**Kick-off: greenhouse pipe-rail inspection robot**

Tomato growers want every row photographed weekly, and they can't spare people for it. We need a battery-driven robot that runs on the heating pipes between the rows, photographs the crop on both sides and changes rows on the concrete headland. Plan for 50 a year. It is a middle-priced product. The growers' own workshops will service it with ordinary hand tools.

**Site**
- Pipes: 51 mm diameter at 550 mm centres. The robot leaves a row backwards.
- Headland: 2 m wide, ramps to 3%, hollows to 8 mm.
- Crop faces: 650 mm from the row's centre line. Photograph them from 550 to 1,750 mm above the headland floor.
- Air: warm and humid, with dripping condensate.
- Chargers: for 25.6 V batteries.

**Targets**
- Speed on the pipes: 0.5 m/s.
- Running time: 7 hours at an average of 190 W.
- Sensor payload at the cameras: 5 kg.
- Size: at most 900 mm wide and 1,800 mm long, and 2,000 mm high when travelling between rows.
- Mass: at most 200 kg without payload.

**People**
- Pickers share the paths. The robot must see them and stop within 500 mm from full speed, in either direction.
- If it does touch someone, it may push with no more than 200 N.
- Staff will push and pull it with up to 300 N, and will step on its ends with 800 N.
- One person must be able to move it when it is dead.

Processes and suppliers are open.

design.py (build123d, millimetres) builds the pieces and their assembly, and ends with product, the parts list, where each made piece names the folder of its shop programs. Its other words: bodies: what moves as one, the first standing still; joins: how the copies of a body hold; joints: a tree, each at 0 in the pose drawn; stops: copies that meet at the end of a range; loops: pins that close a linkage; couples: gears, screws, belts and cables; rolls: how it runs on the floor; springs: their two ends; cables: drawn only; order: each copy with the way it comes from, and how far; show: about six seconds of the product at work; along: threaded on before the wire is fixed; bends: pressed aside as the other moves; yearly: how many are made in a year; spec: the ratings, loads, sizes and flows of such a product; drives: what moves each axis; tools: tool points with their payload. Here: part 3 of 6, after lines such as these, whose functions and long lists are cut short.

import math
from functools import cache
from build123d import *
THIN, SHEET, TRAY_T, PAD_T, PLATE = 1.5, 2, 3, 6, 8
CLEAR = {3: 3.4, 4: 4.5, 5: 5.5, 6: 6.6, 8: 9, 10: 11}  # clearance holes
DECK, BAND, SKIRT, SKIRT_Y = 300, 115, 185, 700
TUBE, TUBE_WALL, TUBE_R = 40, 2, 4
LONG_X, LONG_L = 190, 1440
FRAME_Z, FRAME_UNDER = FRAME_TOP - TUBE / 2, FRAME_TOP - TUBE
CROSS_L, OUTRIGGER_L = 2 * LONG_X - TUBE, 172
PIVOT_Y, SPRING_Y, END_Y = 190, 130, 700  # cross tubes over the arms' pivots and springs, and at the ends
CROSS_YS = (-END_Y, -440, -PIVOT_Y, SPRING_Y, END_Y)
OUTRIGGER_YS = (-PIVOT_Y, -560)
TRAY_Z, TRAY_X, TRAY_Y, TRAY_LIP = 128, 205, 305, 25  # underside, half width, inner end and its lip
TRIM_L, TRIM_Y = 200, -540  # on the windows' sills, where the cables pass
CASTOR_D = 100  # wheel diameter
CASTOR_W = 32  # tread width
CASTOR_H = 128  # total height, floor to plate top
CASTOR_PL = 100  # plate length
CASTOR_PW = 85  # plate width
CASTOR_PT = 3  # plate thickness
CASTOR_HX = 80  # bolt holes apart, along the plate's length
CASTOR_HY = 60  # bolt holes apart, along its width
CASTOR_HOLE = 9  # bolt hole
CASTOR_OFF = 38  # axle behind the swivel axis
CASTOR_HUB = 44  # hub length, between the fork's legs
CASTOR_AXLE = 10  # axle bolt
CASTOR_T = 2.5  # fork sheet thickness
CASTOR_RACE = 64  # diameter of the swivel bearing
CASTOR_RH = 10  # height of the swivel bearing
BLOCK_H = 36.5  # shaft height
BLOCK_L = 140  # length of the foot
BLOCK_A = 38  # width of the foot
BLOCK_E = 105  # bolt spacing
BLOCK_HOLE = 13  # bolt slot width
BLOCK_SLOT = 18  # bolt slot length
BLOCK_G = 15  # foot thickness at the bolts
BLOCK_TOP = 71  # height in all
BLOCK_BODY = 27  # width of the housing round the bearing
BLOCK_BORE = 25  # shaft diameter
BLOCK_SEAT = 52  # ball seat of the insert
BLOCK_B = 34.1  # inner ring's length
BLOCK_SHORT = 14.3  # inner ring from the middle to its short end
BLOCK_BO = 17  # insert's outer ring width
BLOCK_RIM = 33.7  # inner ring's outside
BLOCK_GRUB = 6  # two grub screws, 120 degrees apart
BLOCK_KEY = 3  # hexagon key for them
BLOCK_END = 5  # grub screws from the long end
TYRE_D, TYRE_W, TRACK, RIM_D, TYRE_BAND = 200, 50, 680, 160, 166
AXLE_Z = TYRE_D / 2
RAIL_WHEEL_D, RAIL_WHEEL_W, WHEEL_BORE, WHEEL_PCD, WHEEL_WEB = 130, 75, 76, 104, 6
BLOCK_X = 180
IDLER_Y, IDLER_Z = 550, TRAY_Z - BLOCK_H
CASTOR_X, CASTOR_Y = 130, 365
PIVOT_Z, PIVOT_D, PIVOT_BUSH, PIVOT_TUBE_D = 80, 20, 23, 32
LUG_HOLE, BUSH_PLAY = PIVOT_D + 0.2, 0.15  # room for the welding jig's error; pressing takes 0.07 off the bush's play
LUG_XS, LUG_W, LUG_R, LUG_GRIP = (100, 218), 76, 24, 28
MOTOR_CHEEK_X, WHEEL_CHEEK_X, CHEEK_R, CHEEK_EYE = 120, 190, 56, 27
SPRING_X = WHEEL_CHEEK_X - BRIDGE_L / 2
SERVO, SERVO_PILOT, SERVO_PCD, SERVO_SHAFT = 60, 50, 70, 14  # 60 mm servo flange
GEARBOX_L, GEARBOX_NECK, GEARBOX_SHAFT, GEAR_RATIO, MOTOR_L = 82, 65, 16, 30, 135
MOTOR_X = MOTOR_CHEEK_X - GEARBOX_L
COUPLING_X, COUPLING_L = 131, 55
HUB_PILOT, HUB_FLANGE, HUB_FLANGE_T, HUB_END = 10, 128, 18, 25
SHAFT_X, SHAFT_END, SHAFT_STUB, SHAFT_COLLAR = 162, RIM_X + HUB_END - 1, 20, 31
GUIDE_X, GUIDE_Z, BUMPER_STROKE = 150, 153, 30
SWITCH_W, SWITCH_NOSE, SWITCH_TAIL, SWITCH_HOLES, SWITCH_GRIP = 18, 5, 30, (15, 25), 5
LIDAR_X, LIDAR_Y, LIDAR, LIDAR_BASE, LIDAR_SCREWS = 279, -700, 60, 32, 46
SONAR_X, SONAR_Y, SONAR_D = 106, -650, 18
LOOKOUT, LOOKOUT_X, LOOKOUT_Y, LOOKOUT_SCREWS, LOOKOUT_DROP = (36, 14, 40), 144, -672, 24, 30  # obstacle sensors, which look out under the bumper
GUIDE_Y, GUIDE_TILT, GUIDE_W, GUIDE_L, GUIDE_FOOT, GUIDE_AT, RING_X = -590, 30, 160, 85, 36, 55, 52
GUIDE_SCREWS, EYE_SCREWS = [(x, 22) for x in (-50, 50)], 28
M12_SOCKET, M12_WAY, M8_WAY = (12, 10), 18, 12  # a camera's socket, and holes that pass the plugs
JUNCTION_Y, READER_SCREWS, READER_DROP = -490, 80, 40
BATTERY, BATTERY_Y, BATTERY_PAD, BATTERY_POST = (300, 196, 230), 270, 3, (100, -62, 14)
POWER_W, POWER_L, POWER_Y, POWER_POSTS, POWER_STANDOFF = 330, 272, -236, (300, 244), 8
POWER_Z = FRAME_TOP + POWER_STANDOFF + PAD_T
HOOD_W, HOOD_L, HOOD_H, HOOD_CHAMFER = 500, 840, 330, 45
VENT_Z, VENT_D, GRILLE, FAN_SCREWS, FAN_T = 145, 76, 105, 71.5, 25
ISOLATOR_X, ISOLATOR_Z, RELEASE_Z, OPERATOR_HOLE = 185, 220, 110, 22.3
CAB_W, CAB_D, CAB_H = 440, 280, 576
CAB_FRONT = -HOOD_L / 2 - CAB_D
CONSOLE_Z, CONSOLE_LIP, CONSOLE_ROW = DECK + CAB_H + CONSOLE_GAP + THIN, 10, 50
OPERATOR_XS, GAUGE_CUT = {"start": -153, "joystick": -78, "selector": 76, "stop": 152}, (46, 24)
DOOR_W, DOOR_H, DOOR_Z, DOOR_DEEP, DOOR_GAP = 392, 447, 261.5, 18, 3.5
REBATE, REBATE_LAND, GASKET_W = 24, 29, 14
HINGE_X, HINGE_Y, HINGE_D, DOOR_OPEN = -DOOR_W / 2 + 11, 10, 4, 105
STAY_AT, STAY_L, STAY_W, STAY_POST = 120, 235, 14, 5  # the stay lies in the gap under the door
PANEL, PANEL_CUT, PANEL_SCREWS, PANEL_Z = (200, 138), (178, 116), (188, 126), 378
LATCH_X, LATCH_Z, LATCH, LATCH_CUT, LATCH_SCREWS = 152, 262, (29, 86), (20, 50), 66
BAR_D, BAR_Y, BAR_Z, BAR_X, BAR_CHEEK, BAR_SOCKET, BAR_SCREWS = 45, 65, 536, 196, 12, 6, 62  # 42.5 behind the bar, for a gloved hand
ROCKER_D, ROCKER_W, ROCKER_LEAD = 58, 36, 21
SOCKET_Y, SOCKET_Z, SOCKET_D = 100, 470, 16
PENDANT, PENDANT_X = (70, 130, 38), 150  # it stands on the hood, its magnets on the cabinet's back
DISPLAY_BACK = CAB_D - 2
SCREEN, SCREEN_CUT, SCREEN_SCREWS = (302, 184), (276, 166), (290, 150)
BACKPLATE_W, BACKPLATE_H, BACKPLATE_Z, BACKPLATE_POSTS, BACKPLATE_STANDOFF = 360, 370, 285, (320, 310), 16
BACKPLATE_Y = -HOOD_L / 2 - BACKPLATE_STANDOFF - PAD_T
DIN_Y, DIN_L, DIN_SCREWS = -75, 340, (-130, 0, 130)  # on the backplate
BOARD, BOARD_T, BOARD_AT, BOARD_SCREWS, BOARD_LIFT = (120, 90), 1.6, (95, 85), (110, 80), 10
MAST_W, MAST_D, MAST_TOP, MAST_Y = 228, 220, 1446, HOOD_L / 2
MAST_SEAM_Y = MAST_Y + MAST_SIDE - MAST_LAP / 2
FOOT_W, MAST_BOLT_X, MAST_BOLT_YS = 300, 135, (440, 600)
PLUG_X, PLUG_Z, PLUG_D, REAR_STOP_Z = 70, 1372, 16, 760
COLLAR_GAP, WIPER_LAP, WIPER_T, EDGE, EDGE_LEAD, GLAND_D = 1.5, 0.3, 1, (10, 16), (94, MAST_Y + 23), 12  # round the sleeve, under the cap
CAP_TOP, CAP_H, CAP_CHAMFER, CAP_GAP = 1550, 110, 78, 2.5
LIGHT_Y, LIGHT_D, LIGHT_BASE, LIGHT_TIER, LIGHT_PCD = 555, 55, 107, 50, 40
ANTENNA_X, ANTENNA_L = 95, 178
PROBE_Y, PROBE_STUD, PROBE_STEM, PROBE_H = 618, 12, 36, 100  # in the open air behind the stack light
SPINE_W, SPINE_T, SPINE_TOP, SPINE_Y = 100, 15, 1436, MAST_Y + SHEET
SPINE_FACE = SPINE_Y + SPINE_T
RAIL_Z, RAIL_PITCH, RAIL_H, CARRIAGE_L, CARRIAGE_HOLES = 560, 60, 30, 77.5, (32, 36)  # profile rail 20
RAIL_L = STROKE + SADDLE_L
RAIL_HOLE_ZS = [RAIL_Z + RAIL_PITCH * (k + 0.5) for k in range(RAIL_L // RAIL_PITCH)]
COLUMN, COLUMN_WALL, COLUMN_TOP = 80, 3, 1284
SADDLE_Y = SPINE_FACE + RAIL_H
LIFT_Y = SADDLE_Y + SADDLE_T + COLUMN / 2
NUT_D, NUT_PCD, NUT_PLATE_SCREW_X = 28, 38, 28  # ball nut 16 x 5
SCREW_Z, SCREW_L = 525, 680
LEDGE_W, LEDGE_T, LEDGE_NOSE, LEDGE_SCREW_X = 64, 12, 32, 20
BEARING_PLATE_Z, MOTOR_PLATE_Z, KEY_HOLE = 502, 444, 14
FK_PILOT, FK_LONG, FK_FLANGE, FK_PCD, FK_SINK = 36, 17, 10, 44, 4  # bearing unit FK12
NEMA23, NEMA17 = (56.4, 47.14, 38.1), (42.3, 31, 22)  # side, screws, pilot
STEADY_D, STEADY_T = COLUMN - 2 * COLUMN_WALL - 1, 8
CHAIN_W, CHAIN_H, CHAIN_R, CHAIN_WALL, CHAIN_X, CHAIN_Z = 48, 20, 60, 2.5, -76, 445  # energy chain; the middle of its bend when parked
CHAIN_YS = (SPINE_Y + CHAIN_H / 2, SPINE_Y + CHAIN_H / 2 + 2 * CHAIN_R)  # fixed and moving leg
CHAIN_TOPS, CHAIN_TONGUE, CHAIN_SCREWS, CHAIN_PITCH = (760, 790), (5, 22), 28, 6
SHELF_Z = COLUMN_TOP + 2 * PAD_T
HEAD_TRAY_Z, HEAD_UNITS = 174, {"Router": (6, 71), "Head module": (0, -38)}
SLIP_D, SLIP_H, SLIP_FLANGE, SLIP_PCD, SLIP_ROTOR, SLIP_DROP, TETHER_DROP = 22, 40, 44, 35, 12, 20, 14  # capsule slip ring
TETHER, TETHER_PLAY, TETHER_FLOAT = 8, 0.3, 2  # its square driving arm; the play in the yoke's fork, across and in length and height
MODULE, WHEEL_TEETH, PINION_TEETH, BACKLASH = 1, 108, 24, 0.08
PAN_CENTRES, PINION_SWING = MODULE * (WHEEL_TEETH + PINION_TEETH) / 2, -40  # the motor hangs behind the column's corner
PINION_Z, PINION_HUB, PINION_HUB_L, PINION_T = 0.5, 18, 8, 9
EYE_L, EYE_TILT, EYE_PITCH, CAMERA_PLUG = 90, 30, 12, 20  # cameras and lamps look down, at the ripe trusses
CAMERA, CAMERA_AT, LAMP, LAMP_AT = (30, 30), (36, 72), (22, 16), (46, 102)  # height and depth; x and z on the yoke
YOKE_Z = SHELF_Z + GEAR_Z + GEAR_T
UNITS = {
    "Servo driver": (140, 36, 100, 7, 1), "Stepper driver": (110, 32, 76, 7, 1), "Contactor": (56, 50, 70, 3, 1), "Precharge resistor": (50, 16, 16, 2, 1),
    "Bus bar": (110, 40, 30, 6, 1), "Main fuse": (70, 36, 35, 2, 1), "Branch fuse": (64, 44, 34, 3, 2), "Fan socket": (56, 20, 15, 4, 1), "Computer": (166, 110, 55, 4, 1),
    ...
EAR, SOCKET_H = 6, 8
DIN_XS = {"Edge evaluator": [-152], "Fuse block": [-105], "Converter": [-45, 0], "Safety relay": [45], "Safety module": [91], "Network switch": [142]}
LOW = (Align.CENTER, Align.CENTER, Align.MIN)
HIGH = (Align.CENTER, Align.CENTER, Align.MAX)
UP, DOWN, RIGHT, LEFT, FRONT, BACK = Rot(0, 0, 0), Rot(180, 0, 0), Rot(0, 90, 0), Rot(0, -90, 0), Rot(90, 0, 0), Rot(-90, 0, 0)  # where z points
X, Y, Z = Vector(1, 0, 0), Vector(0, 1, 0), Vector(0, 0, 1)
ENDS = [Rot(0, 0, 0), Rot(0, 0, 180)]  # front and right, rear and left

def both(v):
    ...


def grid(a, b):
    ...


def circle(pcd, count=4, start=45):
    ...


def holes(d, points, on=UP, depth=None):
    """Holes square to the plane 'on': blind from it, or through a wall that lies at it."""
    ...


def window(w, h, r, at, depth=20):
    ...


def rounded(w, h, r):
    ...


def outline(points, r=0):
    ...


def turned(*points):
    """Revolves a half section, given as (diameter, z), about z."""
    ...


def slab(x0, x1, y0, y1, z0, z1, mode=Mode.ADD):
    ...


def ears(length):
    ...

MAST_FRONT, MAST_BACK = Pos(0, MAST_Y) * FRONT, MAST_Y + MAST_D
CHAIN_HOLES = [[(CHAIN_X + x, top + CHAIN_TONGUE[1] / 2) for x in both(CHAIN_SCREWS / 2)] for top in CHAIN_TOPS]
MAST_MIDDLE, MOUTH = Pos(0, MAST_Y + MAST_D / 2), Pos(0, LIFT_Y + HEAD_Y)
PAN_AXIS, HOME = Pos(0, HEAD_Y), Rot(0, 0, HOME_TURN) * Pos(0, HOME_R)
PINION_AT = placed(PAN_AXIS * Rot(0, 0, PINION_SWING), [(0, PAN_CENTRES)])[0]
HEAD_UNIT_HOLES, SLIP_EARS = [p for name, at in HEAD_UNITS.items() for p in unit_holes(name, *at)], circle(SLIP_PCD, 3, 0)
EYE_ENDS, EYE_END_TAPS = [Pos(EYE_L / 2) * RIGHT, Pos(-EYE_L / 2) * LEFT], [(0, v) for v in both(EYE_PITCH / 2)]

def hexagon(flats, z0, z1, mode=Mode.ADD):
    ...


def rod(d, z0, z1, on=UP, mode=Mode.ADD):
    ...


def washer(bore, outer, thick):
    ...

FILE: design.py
@cache
def shaft_circlip(groove, thick, lug, back, hole, gap):
    """DIN 471, sprung into its groove; the ring thins toward its lugs."""
    inner, across = groove / 2, gap / 2 + hole
    with BuildPart() as clip:
        with BuildSketch() as flat:
            with Locations((0, 0.2 * back)):
                Circle(inner + 0.8 * back)
            with Locations(*[(x, -0.6 * inner) for x in both(across)]):
                Rectangle(2 * hole, inner + lug, align=(Align.CENTER, Align.MAX))
            Circle(inner + lug, mode=Mode.INTERSECT)
            Circle(inner, mode=Mode.SUBTRACT)
            Rectangle(gap, inner + 2 * lug, align=(Align.CENTER, Align.MAX), mode=Mode.SUBTRACT)
            fillet(flat.vertices(), 0.15 * back)
            with Locations(*[(x, -math.sqrt((inner + lug - hole) ** 2 - across**2)) for x in both(across)]):
                Circle(hole / 2, mode=Mode.SUBTRACT)
        extrude(amount=thick)
    return clip.part


@cache
def bore_circlip(groove, thick, lug, back, hole, gap):
    """DIN 472, sprung into its groove."""
    outer, across = groove / 2, gap / 2 + hole
    reach = outer - lug + hole
    turn = math.asin(across / reach)
    with BuildPart() as clip:
        with BuildSketch() as flat:
            Circle(outer + back)
            with Locations((0, -0.2 * back)):
                Circle(outer - 0.8 * back, mode=Mode.SUBTRACT)
            with Locations(Rot(0, 0, math.degrees(turn)) * Pos(-gap / 4, -outer)):
                Rectangle(2 * hole + gap / 2, 2 * lug)
            mirror(about=Plane.YZ)
            Circle(outer, mode=Mode.INTERSECT)
            Rectangle(gap, 2 * outer, align=(Align.CENTER, Align.MAX), mode=Mode.SUBTRACT)
            fillet(flat.vertices(), 0.2 * back)
            with Locations(*[(x, -reach * math.cos(turn)) for x in both(across)]):
                Circle(hole / 2, mode=Mode.SUBTRACT)
        extrude(amount=thick)
    return clip.part


@cache
def tube_plug():  # its ribs as one face
    bore = TUBE - 2 * TUBE_WALL + 0.06
    with BuildPart() as plug:
        extrude(rounded(TUBE, TUBE, TUBE_R), amount=3)
        chamfer(plug.edges().group_by(Axis.Z)[-1], 1)
        extrude(rounded(bore, bore, TUBE_R - TUBE_WALL), amount=-12)
        extrude(rounded(bore - 5, bore - 5, 1), amount=-12, mode=Mode.SUBTRACT)
    return plug.part


@cache
def parallel_key(wide, high, long):
    with BuildPart() as key:
        with BuildSketch():
            SlotOverall(long, wide - 0.03)  # h9
        extrude(amount=high)
    return key.part


def race(bearing):
    return bearing[0] + 0.32 * (bearing[1] - bearing[0])


def inner_ring(bearing):
    return washer(bearing[0], race(bearing), bearing[2])


def outer_ring(bearing):
    return washer(race(bearing) + 0.4, bearing[1], bearing[2])


@cache
def flanged_bush():
    with BuildPart() as bush:
        turned((PIVOT_D + BUSH_PLAY, -20), (PIVOT_BUSH - 1, -20), (PIVOT_BUSH + 0.06, -19), (PIVOT_BUSH + 0.06, 0), (30, 0), (30, 1.5), (PIVOT_D + BUSH_PLAY, 1.5))
    return bush.part


@cache
def grommet(hole, bore, panel):
    rim = hole + (8 if hole > 30 else 4)
    with BuildPart() as part:
        turned((bore, 2), (rim - 2, 2), (rim, 0), (hole, 0), (hole, -panel), (rim, -panel), (rim - 2, -panel - 2), (bore, -panel - 2))
    return part.part


@cache
def cable_gland():
    with BuildPart() as gland:
        turned((0, -8), (GLAND_D, -8), (GLAND_D, 5.5), (16.7, 5.5), (16.7, 16), (15.9, 17), (GLAND_D, 22), (0, 22))
        hexagon(15, 0, 3.5)
        Hole(6.5 / 2)
    return gland.part


@cache
def cable_clip():
    with BuildPart() as clip:
        slab(-12, 12, -6, 6, 0, 3)
        rod(26, -6, 6, Pos(0, 0, 14) * FRONT)
        rod(23, -6, 6, Pos(0, 0, 14) * FRONT, Mode.SUBTRACT)
    return clip.part


RISER_H = 9


@cache
def flat_clip():
    with BuildPart() as clip:
        slab(*both(CHAIN_W / 2), -10, 10, 0, RISER_H)
        slab(*both(CHAIN_W / 2 - 2), -10, 10, 1.2, RISER_H - 1.2, Mode.SUBTRACT)
    return clip.part


@cache
def edge_trim():
    with BuildPart() as trim:
        slab(*both(TRAY_T / 2 + 1.5), *both(TRIM_L / 2), -8, 2)
        slab(*both(TRAY_T / 2 - 0.02), *both(TRIM_L / 2), -8, 0, Mode.SUBTRACT)
    return trim.part


@cache
def board_standoff():
    with BuildPart() as post:
        hexagon(5.5, 0, BOARD_LIFT)
        rod(3, -6, 0)
        holes(3, [(0, 0, BOARD_LIFT)], depth=6)
    return post.part


# ---------------------------------------------------------------- bought running gear


@cache
def make_castor_plate():
    with BuildPart() as plate:
        with Locations((0, 0, -CASTOR_PT / 2)):
            Box(CASTOR_PL, CASTOR_PW, CASTOR_PT)
        fillet(plate.edges().filter_by(Axis.Z), 2.5 * CASTOR_PT)
        with GridLocations(CASTOR_HX, CASTOR_HY, 2, 2):
            Hole(CASTOR_HOLE / 2)
        with Locations((0, 0, -CASTOR_PT)):  # upper ball race
            Cone(0.36 * CASTOR_RACE, 0.46 * CASTOR_RACE, 0.45 * CASTOR_RH, rotation=(180, 0, 0), align=(Align.CENTER, Align.CENTER, Align.MIN))
        floor = CASTOR_PT + CASTOR_RH + CASTOR_T
        with Locations((0, 0, -floor / 2 - 0.2)):  # king pin, riveted under the fork
            Cylinder(CASTOR_AXLE / 2 + 1, floor + 0.4 - CASTOR_PT)
        with Locations((0, 0, -floor - 0.2)):
            Cone(0.8 * CASTOR_AXLE + 1, 0.6 * CASTOR_AXLE, 0.3 * CASTOR_AXLE, rotation=(180, 0, 0), align=(Align.CENTER, Align.CENTER, Align.MIN))
        Cylinder(0.8 * CASTOR_AXLE, CASTOR_PT, mode=Mode.SUBTRACT)  # the pin's head lies sunk in the plate
    return plate.part


@cache
def make_castor_fork():
    top, axle = -CASTOR_PT - CASTOR_RH, CASTOR_D / 2 - CASTOR_H
    with BuildPart() as fork:
        with BuildSketch(Plane.YZ):  # bent sheet: a crown and two legs
            with Locations((0, top - CASTOR_H)):
                RectangleRounded(CASTOR_HUB + 2 * CASTOR_T, 2 * CASTOR_H, 2.5 * CASTOR_T)
                RectangleRounded(CASTOR_HUB, 2 * CASTOR_H - 2 * CASTOR_T, 1.5 * CASTOR_T, mode=Mode.SUBTRACT)
        extrude(amount=2 * CASTOR_D, both=True)
        with BuildSketch(Plane.XZ):  # outline from the side
            with Locations((-CASTOR_OFF, axle)):
                Circle(1.3 * CASTOR_AXLE)
            with Locations((0, top - CASTOR_RH / 2)):
                Rectangle(CASTOR_RACE, CASTOR_RH)
            make_hull()
        extrude(amount=CASTOR_D, both=True, mode=Mode.INTERSECT)
        with Locations((0, 0, top)):  # lower ball race
            Cone(CASTOR_RACE / 2, 0.46 * CASTOR_RACE, 0.5 * CASTOR_RH, align=(Align.CENTER, Align.CENTER, Align.MIN))
        with Locations((0, 0, top)):
            Cylinder(CASTOR_AXLE / 2 + 1.1, 3 * CASTOR_RH, mode=Mode.SUBTRACT)
        with Locations(Location((-CASTOR_OFF, 0, axle), (90, 0, 0))):
            Cylinder(CASTOR_AXLE / 2, CASTOR_HUB + 2 * CASTOR_T + 1.6 * CASTOR_AXLE)
        for side in (-1, 1):  # bolt head and nut
            with BuildSketch(Plane((-CASTOR_OFF, side * (CASTOR_HUB / 2 + CASTOR_T), axle), (1, 0, 0), (0, side, 0))):
                RegularPolygon(0.8 * CASTOR_AXLE, 6, major_radius=False)
            extrude(amount=0.65 * CASTOR_AXLE)
    return fork.part


@cache
def make_castor_wheel():
    with BuildPart() as wheel:
        with Locations(Location((-CASTOR_OFF, 0, CASTOR_D / 2 - CASTOR_H), (90, 0, 0))):
            Cylinder(CASTOR_D / 2, CASTOR_W)
        fillet(wheel.edges().filter_by(GeomType.CIRCLE), 0.16 * CASTOR_W)
        for side in (-1, 1):
            with Locations(Location((-CASTOR_OFF, side * CASTOR_W / 2, CASTOR_D / 2 - CASTOR_H), (90, 0, 0))):
                Cylinder(0.38 * CASTOR_D, 0.06 * CASTOR_W, mode=Mode.SUBTRACT)  # the rim lies in from the tread
                Cylinder(0.33 * CASTOR_D, 0.6 * CASTOR_W, mode=Mode.SUBTRACT)
        with Locations(Location((-CASTOR_OFF, 0, CASTOR_D / 2 - CASTOR_H), (90, 0, 0))):
            Cylinder(0.9 * CASTOR_AXLE + 2, CASTOR_HUB - 0.4)
            Cylinder(CASTOR_AXLE / 2 + 0.1, 2 * CASTOR_HUB, mode=Mode.SUBTRACT)
    return wheel.part


@cache
def make_block_housing():
    hub = BLOCK_TOP - BLOCK_H
    with BuildPart() as housing:
        with BuildSketch():
            RectangleRounded(BLOCK_L, BLOCK_A, 0.3 * BLOCK_A)
        extrude(amount=BLOCK_G)
        fillet(housing.edges().group_by(Axis.Z)[-1], 2)
        with BuildSketch(Plane.XZ):
            with Locations((0, BLOCK_H)):
                Circle(hub)
            Polygon((-1.12 * hub, 0.5 * BLOCK_G), (1.12 * hub, 0.5 * BLOCK_G), (hub, BLOCK_H), (-hub, BLOCK_H), align=None)
        extrude(amount=BLOCK_BODY / 2, both=True)
        split(bisect_by=Plane.XY)  # nothing hangs below the foot
        with Locations(Pos(0, 0, BLOCK_H) * Rot(0, 40, 0)):  # the grease nipple
            Cylinder(3.5, hub + 3, align=(Align.CENTER, Align.CENTER, Align.MIN))
            Cylinder(2.2, hub + 7, align=(Align.CENTER, Align.CENTER, Align.MIN))
        with Locations((0, 0, BLOCK_H)):
            Sphere(BLOCK_SEAT / 2 + 0.2, mode=Mode.SUBTRACT)  # the insert swivels in this seat
        with Locations((0, BLOCK_BODY / 2, BLOCK_H)):
            Box(BLOCK_BO + 0.6, BLOCK_BODY, BLOCK_SEAT + 0.4, mode=Mode.SUBTRACT)  # the insert goes in here, turned on edge
        Box(1.7 * hub, BLOCK_A - 14, 0.6 * BLOCK_G, mode=Mode.SUBTRACT)  # hollow below
        with BuildSketch():
            with Locations((-BLOCK_E / 2, 0), (BLOCK_E / 2, 0)):
                SlotOverall(BLOCK_SLOT, BLOCK_HOLE)
        extrude(amount=BLOCK_G, mode=Mode.SUBTRACT)
    return housing.part


@cache
def make_block_outer_ring():
    with BuildPart() as ring:
        Sphere(BLOCK_SEAT / 2)
        Cylinder(BLOCK_SEAT, BLOCK_BO, mode=Mode.INTERSECT)
        Cylinder(BLOCK_RIM / 2 + 0.05, BLOCK_BO, mode=Mode.SUBTRACT)
        with Locations((0, 0, -BLOCK_BO / 2), (0, 0, BLOCK_BO / 2)):
            Cylinder(0.2 * BLOCK_RIM + 0.3 * BLOCK_SEAT, 2.4, mode=Mode.SUBTRACT)  # the seals lie a little deep
    return Location((0, 0, BLOCK_H), (90, 0, 0)) * ring.part


@cache
def make_block_inner_ring():
    with BuildPart() as ring:
        Cylinder(BLOCK_RIM / 2, BLOCK_B, align=(Align.CENTER, Align.CENTER, Align.MIN))
        chamfer(ring.edges().filter_by(GeomType.CIRCLE), 0.6)
        Cylinder(BLOCK_BORE / 2, 3 * BLOCK_B, mode=Mode.SUBTRACT)
        for turn in (80, -160):
            side = Pos(0, 0, BLOCK_B - BLOCK_END) * Rot(0, 0, turn) * Pos(BLOCK_RIM / 2, 0, 0) * Rot(0, 90, 0)
            with Locations(side):
                Cylinder(BLOCK_GRUB / 2, 1.6, mode=Mode.SUBTRACT)  # a grub screw, just under the surface
            with BuildSketch(Plane(side)):
                RegularPolygon(BLOCK_KEY / math.sqrt(3), 6)
            extrude(amount=-3, mode=Mode.SUBTRACT)
    return Location((0, BLOCK_SHORT, BLOCK_H), (90, 0, 0)) * ring.part


MOTOR_FACE = Pos(MOTOR_X, -GEARBOX_NECK) * FRONT  # z runs into the motor
GEARBOX_FACE = Pos(MOTOR_CHEEK_X) * RIGHT
GEARBOX_KEY = (5, 5, 20, 3, 143)


def bevel(apex):
    with Locations(apex * Pos(0, 0, 9)):
        Cone(8.8, 15.8, 7, align=LOW)


@cache
def gearbox_case():
    """x is the distance from the robot's middle."""
    with BuildPart() as case:
        extrude(Pos(MOTOR_X - SERVO / 2) * RIGHT * rounded(SERVO, SERVO, 4), amount=SERVO)
        for face, neck in ((GEARBOX_FACE, GEARBOX_L), (MOTOR_FACE, GEARBOX_NECK)):
            rod(SERVO - 3, SERVO / 2 - neck, 0, face)
            extrude(face * rounded(SERVO, SERVO, 4), amount=-12)
        rod(SERVO_PILOT - 0.03, 0, 3, GEARBOX_FACE)
        rod(GEARBOX_SHAFT + 0.2, -GEARBOX_L, 3, GEARBOX_FACE, Mode.SUBTRACT)
        holes(SERVO_PILOT, [(0, 0)], MOTOR_FACE, 3.5)
        holes(24.2, [(0, 0)], MOTOR_FACE, 38.2)
        holes(10.2, [(0, 0)], MOTOR_FACE, GEARBOX_NECK)
        with Locations((MOTOR_X, 0)):
            Box(35, 35, 35, mode=Mode.SUBTRACT)  # room for the bevel pair
        holes(5, circle(SERVO_PCD), GEARBOX_FACE, 10)
        holes(4, circle(SERVO_PCD), MOTOR_FACE, 10)
    return case.part


@cache
def gearbox_output():
    wide, _, long, deep, x = GEARBOX_KEY
    with BuildPart() as shaft:
        rod(GEARBOX_SHAFT, 10 - GEARBOX_L, 35, GEARBOX_FACE)
        bevel(Pos(MOTOR_X) * RIGHT)
        with BuildSketch(Plane((x, 0, deep - GEARBOX_SHAFT / 2), X, -Z)):
            SlotOverall(long, wide)
        extrude(amount=deep, mode=Mode.SUBTRACT)
    return shaft.part


@cache
def gearbox_input():
    with BuildPart() as sleeve:
        rod(24, -38, -4, MOTOR_FACE)
        rod(10, 10 - GEARBOX_NECK, -38, MOTOR_FACE)
        bevel(Pos(MOTOR_X) * FRONT)
        holes(SERVO_SHAFT, [(0, 0)], MOTOR_FACE, 32)
    return sleeve.part


MOTOR_SOCKETS, RELEASE_ARM = (MOTOR_L - 50, MOTOR_L - 20), (14, SERVO / 2 + 13, MOTOR_L - 9)

@cache
def servo_stator():
    with BuildPart() as motor:
        extrude(rounded(SERVO, SERVO, 4), amount=MOTOR_L)
        with Locations(*[(x, y, 8) for x, y in grid(SERVO - 8, SERVO - 8)]):
            Box(14, 14, MOTOR_L, align=LOW, mode=Mode.SUBTRACT)
        rod(SERVO_PILOT - 0.03, -3, 0)
        for z in MOTOR_SOCKETS:  # power with brake, and encoder
            slab(-9, 9, SERVO / 2, SERVO / 2 + 12, z - 9, z + 9)
        x, y, z = RELEASE_ARM
        slab(x - 4, x + 4, SERVO / 2, y + 5, z, z + 8)  # the brake's hand release
        rod(SERVO_SHAFT + 0.2, -3, 16, mode=Mode.SUBTRACT)
        rod(30.6, 14.8, 75.2, mode=Mode.SUBTRACT)
        holes(CLEAR[4], circle(SERVO_PCD), Pos(0, 0, 8), 8)
    return motor.part


@cache
def servo_rotor():
    with BuildPart() as rotor:
        rod(SERVO_SHAFT, -30, 15)
        rod(30, 15, 75)
    return rotor.part


@cache
def jaw_coupling():  # two hubs and their spider as one solid
    with BuildPart() as part:
        turned((GEARBOX_SHAFT, 0), (40, 0), (40, 21), (38, 21), (38, 34), (40, 34), (40, COUPLING_L), (SHAFT_STUB, COUPLING_L), (SHAFT_STUB, 27), (GEARBOX_SHAFT, 27))
        slab(0, 10.3, -2.5, 2.5, 0, 27, Mode.SUBTRACT)
        slab(0, 12.8, -3, 3, 27, COUPLING_L, Mode.SUBTRACT)
    return part.part


@cache
def tyre():
    with BuildPart() as part:
        add(washer(TYRE_BAND, TYRE_D, TYRE_W))
        fillet(part.edges().filter_by(GeomType.CIRCLE).sort_by(SortBy.RADIUS)[2:], 6)
    return part.part


@cache
def wheel_centre():
    web = HUB_FLANGE_T + WHEEL_WEB
    with BuildPart() as centre:
        turned((WHEEL_BORE, HUB_FLANGE_T), (RIM_D, HUB_FLANGE_T), (RIM_D, 0), (TYRE_BAND, 0), (TYRE_BAND, TYRE_W), (RIM_D, TYRE_W), (RIM_D, web), (WHEEL_BORE, web))
        holes(CLEAR[8], circle(WHEEL_PCD, start=0), Pos(0, 0, web))
    return centre.part


# ---------------------------------------------------------------- bought parts of lift and head


def rail_section(play):
    w, n, h = 10 + play, 7.3 + play, 17.5
    half = [(w, -play), (w, 0.45 * h), (n, 0.58 * h), (n, 0.68 * h), (w, 0.8 * h), (w, h + play)]
    return Plane.YZ * outline(half + [(-y, z) for y, z in half[::-1]])


@cache
def guide_rail():
    with BuildPart() as rail:
        extrude(rail_section(0), amount=RAIL_L / 2, both=True)
        with Locations(*[(z - RAIL_Z - RAIL_L / 2, 0, 17.5) for z in RAIL_HOLE_ZS]):
            CounterBoreHole(3, 4.75, 8.5)
    return rail.part


@cache
def guide_carriage():
    with BuildPart() as carriage:
        slab(-25.25, 25.25, -22, 22, 4.6, RAIL_H)
        slab(*both(CARRIAGE_L / 2), -21.3, 21.3, 4.6, RAIL_H - 1.3)
        extrude(rail_section(0.15), amount=CARRIAGE_L, both=True, mode=Mode.SUBTRACT)
        holes(5, grid(*CARRIAGE_HOLES[::-1]), Pos(0, 0, RAIL_H), 6)
    return carriage.part


@cache
def ball_screw():
    top = SCREW_L + STEADY_T
    with BuildPart() as screw:
        turned((0, -51), (10, -51), (10, -36), (12, -36), (12, 0), (16, 0), (16, SCREW_L), (10, SCREW_L), (10, top), (9.6, top), (9.6, top + 1.1), (10, top + 1.1), (10, top + 3), (0, top + 3))
    return screw.part


@cache
def ball_nut():
    with BuildPart() as part:
        rod(48, -10, 0)
        Box(48, 40, 20, mode=Mode.INTERSECT)
        rod(NUT_D - 0.02, 0, 40)
        Hole(16 / 2)
        holes(CLEAR[5], circle(NUT_PCD), depth=10)
    return part.part


FK_HIGH, FK_LOW, FK_NUT = SCREW_Z - BEARING_PLATE_Z - LEDGE_T, -FK_LONG - 0.5, 8  # the ends of its collars, and its nut


@cache
def support_housing():
    with BuildPart() as housing:
        rod(54, 0, FK_FLANGE)
        Box(44, 44, 40, mode=Mode.INTERSECT)
        rod(FK_PILOT - 0.02, -FK_LONG, 0)
        Hole(9.6)
        rod(24, -8, 8, mode=Mode.SUBTRACT)
        holes(CLEAR[4], circle(FK_PCD))
        holes(8, circle(FK_PCD), Pos(0, 0, FK_FLANGE), FK_SINK)
    return housing.part


@cache
def support_bearings():
    with BuildPart() as rings:
        turned((12, FK_LOW), (19, FK_LOW), (19, -7.95), (23.8, -7.95), (23.8, 7.95), (19, 7.95), (19, FK_HIGH), (12, FK_HIGH))
    return rings.part


@cache
def support_nut():
    with BuildPart() as part:
        extrude(rounded(19, 19, 2), amount=FK_NUT)
        Hole(12 / 2)
    return part.part


LIFT_COUPLING_Z, LIFT_MOTOR_L, PAN_MOTOR_L, STEPPER_SHAFT, STEPPER_FLANGE = 457, 130, 62, 24, 5


@cache
def clamp_coupling():
    with BuildPart() as part:
        turned((8, 0), (25, 0), (25, 10), (22, 10), (22, 20), (25, 20), (25, 30), (10, 30), (10, 15), (8, 15))
    return part.part


def stepper_case(face, length, shaft):
    """Adds the case, behind its face on z = 0."""
    side, _, pilot = face
    extrude(rounded(side, side, 3), amount=-length)
    rod(pilot - 0.04, 0, 1.6)
    slab(side / 2, side / 2 + 8, -8, 8, 6 - length, 22 - length)  # socket
    rod(shaft + 0.2, -8, 2, mode=Mode.SUBTRACT)
    rod(0.5 * side + 0.4, -36.1, -7.9, mode=Mode.SUBTRACT)


@cache
def lift_motor():
    screws = NEMA23[1]
    with BuildPart() as case:
        stepper_case(NEMA23, LIFT_MOTOR_L, 8)
        with Locations(*[(x, y, -STEPPER_FLANGE) for x, y in grid(screws + 2, screws + 2)]):
            Box(12, 12, LIFT_MOTOR_L, align=HIGH, mode=Mode.SUBTRACT)
        holes(5.2, grid(screws, screws))
    return case.part


@cache
def pan_motor():
    with BuildPart() as case:
        stepper_case(NEMA17, PAN_MOTOR_L, 5)
        holes(3, grid(NEMA17[1], NEMA17[1]), depth=4.8)
    return case.part


@cache
def stepper_rotor(face, shaft):
    with BuildPart() as rotor:
        rod(shaft, -8, STEPPER_SHAFT)
        rod(0.5 * face[0], -36, -8)
        slab(shaft / 2 - 0.5, shaft, *both(shaft), STEPPER_SHAFT - 16, STEPPER_SHAFT, Mode.SUBTRACT)
    return rotor.part


def eared(length, width, high):
    """Adds a case with a fixing ear at each end."""
    extrude(rounded(length, width, 2), amount=high)
    extrude(rounded(length + 4 * EAR, min(width, 24), 2), amount=3)
    holes(CLEAR[4], ears(length))


@cache
def crop_camera():
    high, deep = CAMERA
    with BuildPart() as camera:
        extrude(rounded(EYE_L, high, 2), amount=deep / 2, both=True)
        rod(M12_SOCKET[0], -deep / 2 - M12_SOCKET[1], -deep / 2, Pos(CAMERA_PLUG))
        for x, d in ((-22, 10), (-4, 6), (10, 10), (23, 12)):
            holes(d, [(x, 0, deep / 2)], depth=1.5)
        for end in EYE_ENDS:
            holes(4, EYE_END_TAPS, end, 8)
    return camera.part


@cache
def crop_lamp():
    high, deep = LAMP
    with BuildPart() as lamp:
        extrude(rounded(EYE_L, high, 2), amount=deep / 2, both=True)
        holes(9, [(x, 0, deep / 2) for x in range(-24, 25, 12)], depth=2)
        for end in EYE_ENDS:
            holes(4, EYE_END_TAPS, end, 8)
    return lamp.part


@cache
def slip_ring():
    with BuildPart() as stator:
        turned((SLIP_ROTOR + 0.2, -3), (SLIP_FLANGE, -3), (SLIP_FLANGE, 0), (SLIP_D, 0), (SLIP_D, SLIP_H), (0, SLIP_H), (0, SLIP_H - 9.8), (SLIP_ROTOR + 0.2, SLIP_H - 9.8))
        holes(CLEAR[4], SLIP_EARS)
    return stator.part


@cache
def slip_rotor():
    with BuildPart() as rotor:
        rod(SLIP_ROTOR, -SLIP_DROP, SLIP_H - 10)
        slab(*both(TETHER / 2), -EYE_L / 2 - SHEET - TETHER_FLOAT, 0, -TETHER_DROP - TETHER / 2, TETHER / 2 - TETHER_DROP)  # its driving arm
    return rotor.part


CHAIN_FACES = [Pos(0, y + s * CHAIN_H / 2) * turn for y, s, turn in zip(CHAIN_YS, (-1, 1), (FRONT, Rot(0, 0, 180) * FRONT))]
CHAIN_TAPS = [[(s * x, z) for x, z in points] for s, points in zip((1, -1), CHAIN_HOLES)]


@cache
def energy_chain(k):
    """The fixed leg with the bend, or the moving leg; the links are drawn as one duct and the bend doesn't roll"""
    y, top, (thick, high), s = CHAIN_YS[k], CHAIN_TOPS[k], CHAIN_TONGUE, 2 * k - 1
    with BuildPart() as chain:
        for wall, mode in ((0, Mode.ADD), (CHAIN_WALL, Mode.SUBTRACT)):
            h = CHAIN_H - 2 * wall
            with BuildSketch(Plane.YZ.offset(CHAIN_X)):
                if k == 0:
                    with Locations((y + CHAIN_R, CHAIN_Z)):
                        Circle(CHAIN_R + h / 2)
                        Circle(CHAIN_R - h / 2, mode=Mode.SUBTRACT)
                        Rectangle(4 * CHAIN_R, 2 * CHAIN_R, align=(Align.CENTER, Align.MAX), mode=Mode.INTERSECT)
                with Locations((y, CHAIN_Z)):
                    Rectangle(h, top - CHAIN_Z, align=(Align.CENTER, Align.MIN))
            extrude(amount=CHAIN_W / 2 - wall, both=True, mode=mode)
        slab(CHAIN_X - CHAIN_W / 2, CHAIN_X + CHAIN_W / 2, y + s * CHAIN_H / 2, y + s * (CHAIN_H / 2 - thick), top, top + high)
        holes(4, CHAIN_TAPS[k], CHAIN_FACES[k], thick)
    return chain.part


@cache
def safety_edge():  # its hollow profile as one solid
    wide, high = EDGE
    with BuildPart() as edge:
        with BuildSketch():
            RectangleRounded(MAST_W, MAST_D, 12)
            RectangleRounded(MAST_W - 2 * wide, MAST_D - 2 * wide, 2, mode=Mode.SUBTRACT)
        extrude(amount=high)
        fillet(edge.edges().group_by(Axis.Z)[-1], 1.5)
    return edge.part


@cache
def climate_probe():
    """Its lead leaves through the stud."""
    with BuildPart() as probe:
        rod(PROBE_STUD, -10, PROBE_STEM)
        hexagon(19, 0, 5)
        rod(16, PROBE_STEM, PROBE_H)
        for z in range(PROBE_STEM, PROBE_H - 5, 10):
            turned((0, z), (30, z), (22, z + 5), (0, z + 5))
    return probe.part


# ---------------------------------------------------------------- bought electrics


def sockets(name):
    length, width, high, along, across = UNITS[name]
    return [(length * ((i + 0.5) / along - 0.5), width * ((j + 0.5) / across - 0.5), high) for j in range(across) for i in range(along)]


@cache
def unit(name):
    """A driver, converter or relay with its keyed plugs: on a DIN rail (EN 60715, 35 x 7.5), or on two screws."""
    length, width, high, along, _ = UNITS[name]
    side, deep = min(length / along - 3, 16), 7 if width > 40 else 5
    with BuildPart() as case:
        if name in DIN_XS:
            extrude(Pos(0, 0, 4) * rounded(length, width, 2), amount=high - 4)
            slab(-16, 16, *both(width), 0, 7.5, Mode.SUBTRACT)
            slab(-17.5, 17.5, *both(width), 6.5, 7.5, Mode.SUBTRACT)
        else:
            eared(length, width, high)
        if high > 70 or length > 150:  # cooling ribs
            with Locations(*[(x, y, high / 2 + 5) for x in range(12 - length // 2, length // 2 - 8, 10) for y in both(width / 2)]):
                Box(4, 4, high - 24, mode=Mode.SUBTRACT)
        for x, y, z in sockets(name):
            slab(x - side / 2, x + side / 2, y - deep, y + deep, z, z + SOCKET_H)
            slab(x - 1, x + 1, y, y + deep + 1, z, z + SOCKET_H - 2)
    return case.part


@cache
def din_rail():
    half = [(13.5, 0), (13.5, 6.5), (17.5, 6.5), (17.5, 7.5), (12.5, 7.5), (12.5, 1)]
    with BuildPart() as rail:
        extrude(Plane.YZ * outline(half + [(-y, z) for y, z in half[::-1]]), amount=DIN_L / 2, both=True)
        holes(CLEAR[4], [(x, 0) for x in DIN_SCREWS])
    return rail.part


@cache
def battery():
    x, y, high = BATTERY_POST
    with BuildPart() as pack:
        extrude(rounded(*BATTERY[:2], 8), amount=BATTERY[2])
        for u in both(x):
            rod(26, BATTERY[2], BATTERY[2] + high, Pos(u, y))
        rod(18, BATTERY[2], BATTERY[2] + high, Pos(-x, -y))  # charging port
    return pack.part


@cache
def proximity_switch(high):
    with BuildPart() as switch:
        extrude(Pos(0, (SWITCH_TAIL - SWITCH_NOSE) / 2) * rounded(SWITCH_W, SWITCH_NOSE + SWITCH_TAIL, 1.5), amount=high)
        points = [(0, y, high) for y in SWITCH_HOLES]
        holes(CLEAR[3], points, depth=high)
        holes(6.2, points, depth=high - SWITCH_GRIP)
        holes(8, [(0, 0, high)], depth=0.1)  # sensing face
    return switch.part


SONAR_H = 44


@cache
def sonar():
    with BuildPart() as sensor:
        rod(SONAR_D, -12, SONAR_H)
        hexagon(24, 0, 4)
    return sensor.part


@cache
def obstacle_sensor():
    """About the middle between its screws; it hangs from z = 0 and looks to -y."""
    wide, deep, high = LOOKOUT
    with BuildPart() as sensor:
        slab(*both(wide / 2), *both(SWITCH_GRIP), -SWITCH_GRIP, 0)
        slab(*both(wide / 2), -SWITCH_GRIP - deep, -SWITCH_GRIP, -high, 0)
        window(10, 16, 4, Pos(0, -SWITCH_GRIP - deep, -LOOKOUT_DROP) * FRONT, 1)  # transducer
        holes(CLEAR[3], [(x, 0) for x in both(LOOKOUT_SCREWS / 2)])
    return sensor.part


READER_H, READER_GRIP = 30, 24


@cache
def tag_reader():
    with BuildPart() as reader:
        extrude(rounded(70, 100, 8), amount=READER_H)
        points = [(0, y, READER_H) for y in both(READER_SCREWS / 2)]
        holes(CLEAR[5], points, depth=READER_H)
        holes(10, points, depth=READER_H - READER_GRIP)
    return reader.part


EYE_TAPS = [(x, 0) for x in both(EYE_SCREWS / 2)]


@cache
def guide_camera():
    with BuildPart() as camera:
        extrude(rounded(36, 36, 3), amount=-22)
        rod(14, -34, -22)
        rod(M12_SOCKET[0], 0, M12_SOCKET[1])
        holes(3, EYE_TAPS, depth=6)
    return camera.part


@cache
def ring_light():
    with BuildPart() as light:
        turned((0, 0), (44, 0), (44, -14), (40, -14), (22, -9), (0, -9))
        holes(3, EYE_TAPS, depth=6)
    return light.part


LIDAR_TAPS = [(u, u) for u in both(LIDAR_SCREWS / 2)]


@cache
def lidar_base():
    with BuildPart() as base:
        extrude(rounded(LIDAR, LIDAR, 8), amount=LIDAR_BASE)
        chamfer(base.edges().group_by(Axis.Z)[-1], 1.5)
        holes(3, LIDAR_TAPS, DOWN * Rot(0, 0, 90), 6)
    return base.part


@cache
def lidar_window():
    with BuildPart() as dome:
        rod(52, LIDAR_BASE, LIDAR_BASE + 32)
        fillet(dome.edges().group_by(Axis.Z)[-1], 4)
    return dome.part


GRILLE_T = 7


@cache
def fan_grille():
    with BuildPart() as grille:
        extrude(rounded(GRILLE, GRILLE, 6), amount=GRILLE_T)
        for y in range(-28, 29, 8):
            slab(-30, 30, y - 2, y + 2, 0, GRILLE_T, Mode.SUBTRACT)
        holes(CLEAR[4], grid(FAN_SCREWS, FAN_SCREWS))
    return grille.part


@cache
def fan():
    with BuildPart() as frame:
        extrude(rounded(80, 80, 4), amount=FAN_T)
        Hole(VENT_D / 2)
        rod(35, 0, 22)
        for k in range(4):
            with Locations(Rot(0, 0, 90 * k + 45) * Pos(28, 0, 1.5)):
                Box(24, 3, 3)
        for k in range(7):
            with Locations(Rot(0, 0, 360 * k / 7) * Pos(26, 0, 13) * Rot(35, 0, 0)):
                Box(20, 18, 1.2)
        holes(CLEAR[4], grid(FAN_SCREWS, FAN_SCREWS), DOWN, FAN_T)
    return frame.part


BEZEL_H, BARREL, BLOCK_DEEP = 9, 18, 47


def operator(*head):
    """A 22 mm operator (IEC 60947-5-1): its barrel, and the head above the bezel."""
    turned((0, -BARREL), (22, -BARREL), (22, BEZEL_H), *head)


@cache
def start_button():
    with BuildPart() as button:
        operator((26, BEZEL_H), (26, 13), (22, 15), (0, 15))
    return button.part


@cache
def joystick():
    with BuildPart() as stick:
        operator((28, BEZEL_H), (24, 17), (10, 23), (8, 31), (16, 35), (17, 40), (11, 45), (0, 45))
    return stick.part


@cache
def selector():
    with BuildPart() as knob:
        operator((26, BEZEL_H), (26, 13), (0, 13))
        extrude(Pos(0, 0, 13) * rounded(8, 28, 3), amount=12)
    return knob.part


@cache
def stop_button():
    with BuildPart() as button:
        operator((27, BEZEL_H), (27, 20), (24, 20), (24, 25), (40, 29), (40, 37), (32, 41), (0, 41))
    return button.part


@cache
def contact_block(wide):
    with BuildPart() as block:
        slab(*both(wide / 2), -20, 20, -BLOCK_DEEP, 6 - BARREL)
        rod(22, -BARREL, 0, mode=Mode.SUBTRACT)
    return block.part


ISOLATOR_DEEP = 44


@cache
def isolator():
    with BuildPart() as switch:
        extrude(Pos(0, 0, -SHEET) * rounded(56, 56, 8), amount=-ISOLATOR_DEEP)
        rod(22, -SHEET, 12)
        extrude(Pos(0, 0, 12) * rounded(7, 20, 3), amount=24)
    return switch.part


@cache
def charging_socket():
    with BuildPart() as socket:
        turned((0, -26), (22, -26), (22, 0), (34, 0), (34, 4), (28, 4), (28, 16), (0, 16))
    return socket.part


RELEASE_DEEP = 60


@cache
def brake_release():
    """Pulled and turned, it holds both brakes open; its handle is drawn fixed"""
    with BuildPart() as handle:
        turned((0, -RELEASE_DEEP), (20, -RELEASE_DEEP), (20, -14), (22, -14), (22, 0), (32, 0), (32, 4), (10, 4), (10, 26), (0, 26))
        extrude(Pos(0, 0, 26) * rounded(16, 70, 7), amount=14)
    return handle.part


GAUGE_DEEP = 34


@cache
def battery_gauge():
    w, h = GAUGE_CUT
    with BuildPart() as gauge:
        extrude(rounded(w + 6, h + 6, 2), amount=3)
        extrude(rounded(w - 0.2, h - 0.2, 1), amount=-GAUGE_DEEP)
        for s in (-1, 1):  # catches on springy tongues
            extrude(Plane.XZ * outline([(s * (w / 2 - 1), -THIN), (s * (w / 2 + 0.5), -THIN), (s * (w / 2 - 1), -10)]), amount=4, both=True)
        slab(-20, 20, -14 / 2, 14 / 2, 2.5, 3, Mode.SUBTRACT)
    return gauge.part


PANEL_T, PANEL_DEEP, PANEL_GLASS, PANEL_RISE = 7, 32, (155, 86), 6


@cache
def panel_case():
    with BuildPart() as case:
        extrude(rounded(*PANEL, 4), amount=PANEL_T)
        chamfer(case.edges().group_by(Axis.Z)[-1], 1.5)
        extrude(rounded(PANEL_CUT[0] - 1, PANEL_CUT[1] - 1, 3), amount=-PANEL_DEEP)
        extrude(Pos(0, PANEL_RISE, PANEL_T) * rounded(*PANEL_GLASS, 1), amount=-2, mode=Mode.SUBTRACT)
        slab(*both(PANEL[0]), 16 - PANEL[1] / 2, 17 - PANEL[1] / 2, PANEL_T - 0.6, PANEL_T, Mode.SUBTRACT)
        holes(3, grid(*PANEL_SCREWS), DOWN, 5.5)
    return case.part


@cache
def panel_glass():
    with BuildPart() as glass:
        extrude(Pos(0, PANEL_RISE, PANEL_T - 2) * rounded(*PANEL_GLASS, 1), amount=1.2)
    return glass.part


SCREEN_T, SCREEN_DEEP, SCREEN_GLASS, GLASS_ROOM = 3, 22, (256, 144), 1.2


@cache
def screen_case():
    with BuildPart() as case:
        extrude(rounded(*SCREEN, 3), amount=SCREEN_T)
        extrude(rounded(SCREEN_CUT[0] - 1, SCREEN_CUT[1] - 1, 3), amount=-SCREEN_DEEP)
        extrude(Pos(0, 0, SCREEN_T) * rounded(SCREEN_GLASS[0] + 2 * GLASS_ROOM, SCREEN_GLASS[1] + 2 * GLASS_ROOM, 1 + GLASS_ROOM), amount=-1.2, mode=Mode.SUBTRACT)
        holes(CLEAR[4], grid(*SCREEN_SCREWS))
    return case.part


@cache
def screen_glass():
    with BuildPart() as glass:
        extrude(Pos(0, 0, SCREEN_T - 1.2) * rounded(*SCREEN_GLASS, 1), amount=1.2)
    return glass.part


SPINDLE, LATCH_GRIP, TONGUE_T = Pos(0, -15), REBATE + THIN, 3


@cache
def latch_case():
    with BuildPart() as case:
        with BuildSketch():
            SlotOverall(LATCH[1], LATCH[0], rotation=90)
        extrude(amount=7)
        fillet(case.edges().group_by(Axis.Z)[-1], 2)
        extrude(rounded(LATCH_CUT[0] - 0.6, LATCH_CUT[1] - 0.6, 4), amount=0.2 - LATCH_GRIP)
        rod(10.2, -LATCH_GRIP, 7, SPINDLE, Mode.SUBTRACT)
        holes(17.4, [(0, 0, 7)], SPINDLE, 4)
        holes(16, [(0, 22, 7)], depth=1)  # release button
        holes(4, [(0, y) for y in both(LATCH_SCREWS / 2)], DOWN, 5.5)
    return case.part


@cache
def latch_barrel():
    with BuildPart() as barrel:
        rod(17, 3, 8)
        rod(10, -LATCH_GRIP, 3)
        slab(-3.5, 3.5, -3.5, 3.5, 0.1 - LATCH_GRIP - TONGUE_T, -LATCH_GRIP)
        slab(-1, 1, -5, 5, 3.5, 8, Mode.SUBTRACT)  # keyhole
        holes(4, [(0, 0, LATCH_GRIP + TONGUE_T)], DOWN, 9)
    return barrel.part


@cache
def latch_tongue():
    with BuildPart() as tongue:
        extrude(Pos(16, 0, -LATCH_GRIP) * rounded(50, 18, 5), amount=-TONGUE_T)
        chamfer(tongue.edges().group_by(Axis.Z)[-1], 1.5)  # leads it behind the frame
        slab(-3.55, 3.55, -3.55, 3.55, -40, 0, Mode.SUBTRACT)
    return tongue.part


PIVOT_THREAD = 9


@cache
def pivot_screw():
    """The door turns on its dog point, and stands on its shoulder."""
    with BuildPart() as screw:
        turned((0, 0), (6, 0), (6, -PIVOT_THREAD), (HINGE_D, -PIVOT_THREAD), (HINGE_D, -12), (0, -12))
        hexagon(3, -3.5, 0, Mode.SUBTRACT)
    return screw.part


@cache
def rocker_sleeve():
    z = ROCKER_W / 2 + 0.2
    with BuildPart() as sleeve:
        turned((BAR_D, -z - 1.5), (54, -z - 1.5), (54, -z), (51, -z), (51, z), (ROCKER_D - 1, z), (ROCKER_D - 1, z + 6), (BAR_D, z + 6))
    return sleeve.part


@cache
def rocker_ring():
    with BuildPart() as part:
        with BuildSketch():
            Circle(ROCKER_D / 2)
            with Locations((-6, 22)):
                Circle(14)  # the thumb lobe
        extrude(amount=ROCKER_W / 2, both=True)
        fillet(part.edges().filter_by(GeomType.CIRCLE), 3)
        rod(51.2, -ROCKER_W, ROCKER_W, mode=Mode.SUBTRACT)
    return part.part


PLUG_L = 55


@cache
def pendant_socket():
    with BuildPart() as socket:
        turned((0, -12), (SOCKET_D, -12), (SOCKET_D, 0), (19, 0), (19, 2.5), (SOCKET_D, 2.5), (SOCKET_D, 11), (0, 11))
    return socket.part


@cache
def pendant_plug():
    with BuildPart() as plug:
        turned((0, 11), (SOCKET_D, 11), (SOCKET_D, 4), (19, 4), (19, 16), (17, 16), (17, 34), (13, 36), (8, PLUG_L), (0, PLUG_L))
    return plug.part


PENDANT_Z, PENDANT_MAGNET, MAGNET_AT = HOOD_H + PENDANT[1] / 2, (32, 4), [(0, y) for y in both(36)]


@cache
def pendant():
    with BuildPart() as case:
        extrude(rounded(*PENDANT[:2], 10), amount=PENDANT[2])
        for y, d, high in ((38, 30, 22), (0, 20, 8), (-34, 20, 8)):
            rod(d, PENDANT[2], PENDANT[2] + high, Pos(0, y))
        holes(PENDANT_MAGNET[0] + 0.1, MAGNET_AT, DOWN, PENDANT_MAGNET[1])
    return case.part


@cache
def light_base():
    with BuildPart() as base:
        rod(LIGHT_D, 0, LIGHT_BASE)
        holes(4, circle(LIGHT_PCD), DOWN, 9)
    return base.part


@cache
def light_tier():
    with BuildPart() as lens:
        turned((0, 0), (LIGHT_D - 3, 0), (LIGHT_D - 3, 1.5), (LIGHT_D, 1.5), (LIGHT_D, LIGHT_TIER - 1), (LIGHT_D - 2, LIGHT_TIER), (0, LIGHT_TIER))
    return lens.part


@cache
def antenna():
    with BuildPart() as whip:
        turned((0, -10), (10, -10), (10, 0), (14, 0), (14, 26), (12, 28), (13, 44), (12, 80), (7, ANTENNA_L - 2), (4, ANTENNA_L), (0, ANTENNA_L))
    return whip.part


@cache
def hole_plug():
    with BuildPart() as plug:
        turned((0, 1.8), (17, 1.5), (20, 0), (PLUG_D, 0), (PLUG_D, -SHEET), (PLUG_D + 0.8, -SHEET), (PLUG_D - 1, -9), (PLUG_D - 2.4, -9), (PLUG_D - 2.4, 0), (0, 0))
        with Locations((0, 0, -0.8)), PolarLocations(PLUG_D / 2, 6):
            Box(8, 1.8, 9, align=HIGH, mode=Mode.SUBTRACT)  # between its fingers
    return plug.part


# ---------------------------------------------------------------- where the copies stand


def on(base, points, turn=UP):
    return [base * Pos(*p) * turn for p in points]


def ends(*places):
    """The places at the front or right, then the same at the rear or left."""
    return [end * place for end in ENDS for place in places]


def axle(x):
    return Pos(x, 0, AXLE_Z) * RIGHT


def outward(x, y, z):
    """On the right and on the left, z pointing outward and y up."""
    return [Plane((s * x, y, z), Y * s, X * s).location for s in (1, -1)]


def upright(x, y, z):
    """A plate of the right drive, from x outward, and its mirror image."""
    return [Pos(u, y, z) * ACROSS for u in (x, -x - PLATE)]


def springs(z, turn=UP):
    return [Pos(s * SPRING_X, SPRING_Y, z) * turn for s in (1, -1)]


def sides(place):
    """Both ends of something that lies across the robot, z pointing outward."""
    return [place * RIGHT, place * LEFT]


ACROSS, REARWARD = Plane.YZ.location, Plane((0, 0, 0), -X, Y).location
ON_DECK, UNDER_FRAME, ON_TRAY, UNDER_TRAY = Pos(0, 0, DECK), Pos(0, 0, FRAME_UNDER), Pos(0, 0, TRAY_Z + TRAY_T), Pos(0, 0, TRAY_Z)
DRIVE, IDLER, KEEPERS = Pos(0, 0, AXLE_Z), Pos(0, -IDLER_Y, IDLER_Z), outward(LUG_XS[1] + PLATE, -PIVOT_Y, PIVOT_Z)
GEARBOXES, MOTORS = [DRIVE, DRIVE * Rot(0, 180, 0)], [DRIVE * Pos(x) * MOTOR_FACE for x in (0, -2 * MOTOR_X)]
SENSORS, UNDER_SENSORS = UNDER_TRAY, UNDER_TRAY * Pos(0, 0, -TRAY_T)
CASTORS = [Pos(s * x, -s * CASTOR_Y, TRAY_Z) * Rot(0, 0, -90) for s in (1, -1) for x in both(CASTOR_X)]
BLOCKS = ends(*[Plane((s * BLOCK_X, -IDLER_Y, TRAY_Z), Y * s, -Z).location for s in (1, -1)])
GUIDES = [Pos(x, 0, GUIDE_Z) * BACK for x in both(GUIDE_X)]  # z is the robot's y
GUIDE = SENSORS * Pos(0, GUIDE_Y)
LIDARS = ends(Pos(LIDAR_X, LIDAR_Y, DECK))
POWER = Pos(0, POWER_Y, POWER_Z)
CABINET = Pos(0, CAB_FRONT, DECK)
CAB_FACE, CONSOLE = CABINET * FRONT, Pos(0, CAB_FRONT, CONSOLE_Z)
BACKPLATE = Pos(0, BACKPLATE_Y, DECK + BACKPLATE_Z) * FRONT
BOARD_PLACE = BACKPLATE * Pos(*BOARD_AT, BOARD_LIFT)
BAR = CABINET * Pos(0, -BAR_Y, BAR_Z)
DISPLAY = CONSOLE * Pos(0, DISPLAY_BACK)
PANEL_PLACE, LATCH_PLACE = CAB_FACE * Pos(0, PANEL_Z), CAB_FACE * Pos(LATCH_X, LATCH_Z)
SOCKET_PLACE = CABINET * Pos(CAB_W / 2, SOCKET_Y, SOCKET_Z) * RIGHT
PENDANT_PLACE = Pos(PENDANT_X, -HOOD_L / 2, DECK + PENDANT_Z) * REARWARD
HINGE = CABINET * Pos(HINGE_X, HINGE_Y, DOOR_Z)
HINGE_ENDS, DOOR_FRAME = [HINGE * UP, HINGE * DOWN], CAB_FACE * Pos(0, DOOR_Z, -REBATE - THIN)
STAY = HINGE * Pos(STAY_AT, 0, -(DOOR_H + DOOR_GAP + SHEET) / 2)
STAY_PINS = [STAY * Pos(0, 0, SHEET) * DOWN, STAY * Pos(STAY_L)]  # down through the frame, up through the door's slot
HOOD_SIDES = [end * Pos(HOOD_W / 2, 0, DECK) * ACROSS for end in ENDS]
HOOD_BACK, HOOD_ENDS = Pos(0, HOOD_L / 2, DECK) * REARWARD, ends(Pos(0, -HOOD_L / 2, DECK))
MAST_SIDES = [Plane((s * MAST_W / 2, MAST_SEAM_Y, 0), Y * s, X * s).location for s in (1, -1)]
SPINE, SADDLE = Pos(0, SPINE_Y) * FRONT, Pos(0, SADDLE_Y, RAIL_Z) * REARWARD
LIFT, HEAD, CAP = Pos(0, LIFT_Y), Pos(0, LIFT_Y, SHELF_Z), Pos(0, LIGHT_Y, CAP_TOP)
YOKE, HEAD_TRAY, SUPPORT_PLACE = MOUTH * Pos(0, 0, YOKE_Z), HEAD * Pos(0, 0, HEAD_TRAY_Z), LIFT * Pos(0, 0, BEARING_PLATE_Z + LEDGE_T)
PAN, SLIP_PLACE = HEAD * PAN_AXIS, HEAD_TRAY * PAN_AXIS
PINION_TURN = Rot(0, 0, PINION_SWING + 90 + 180 / PINION_TEETH)
PINION = HEAD * Pos(*PINION_AT, PINION_Z) * PINION_TURN
OPERATORS = {name: CONSOLE * Pos(x, CONSOLE_ROW) for name, x in OPERATOR_XS.items()} | {"rear stop": Pos(0, MAST_BACK, REAR_STOP_Z) * REARWARD}
BUNDLE_X, BUNDLE_Z = -262, FRAME_UNDER - 14  # the rear end's cables run under the left outriggers
RELEASE, CHAIN_PLATE = HOOD_BACK * Pos(-ISOLATOR_X, RELEASE_Z), Pos(0, LIFT_Y + COLUMN / 2) * FRONT


def on_spine(points, proud=0):
    return [Pos(x, SPINE_FACE + proud, z) * REARWARD for x, z in points]


def keyed(key, d):
    return Plane((key[4], 0, AXLE_Z - d / 2 + key[3]), X, -Z).location


OUTRIGGERS = [Pos(x, s * y, FRAME_Z) for s in (1, -1) for y in OUTRIGGER_YS for x in both(LONG_X + (TUBE + OUTRIGGER_L) / 2)]
AT = {
    # frame
    "Long tube": [Pos(x, 0, FRAME_Z) * Rot(0, 0, 90) for x in both(LONG_X)],
    "Cross tube": [Pos(0, y, FRAME_Z) for y in CROSS_YS],
    "Mast tube": [Pos(0, y, FRAME_Z) for y in MAST_BOLT_YS],
    "Outrigger": OUTRIGGERS,

    "Tube plug": [Pos(x, 0, FRAME_Z) * end * Pos(0, 0, LONG_L / 2) for x in both(LONG_X) for end in (FRONT, BACK)]
    + [at * (RIGHT if at.position.X > 0 else LEFT) * Pos(0, 0, OUTRIGGER_L / 2) for at in OUTRIGGERS],
    "End tray": ends(UNDER_TRAY),
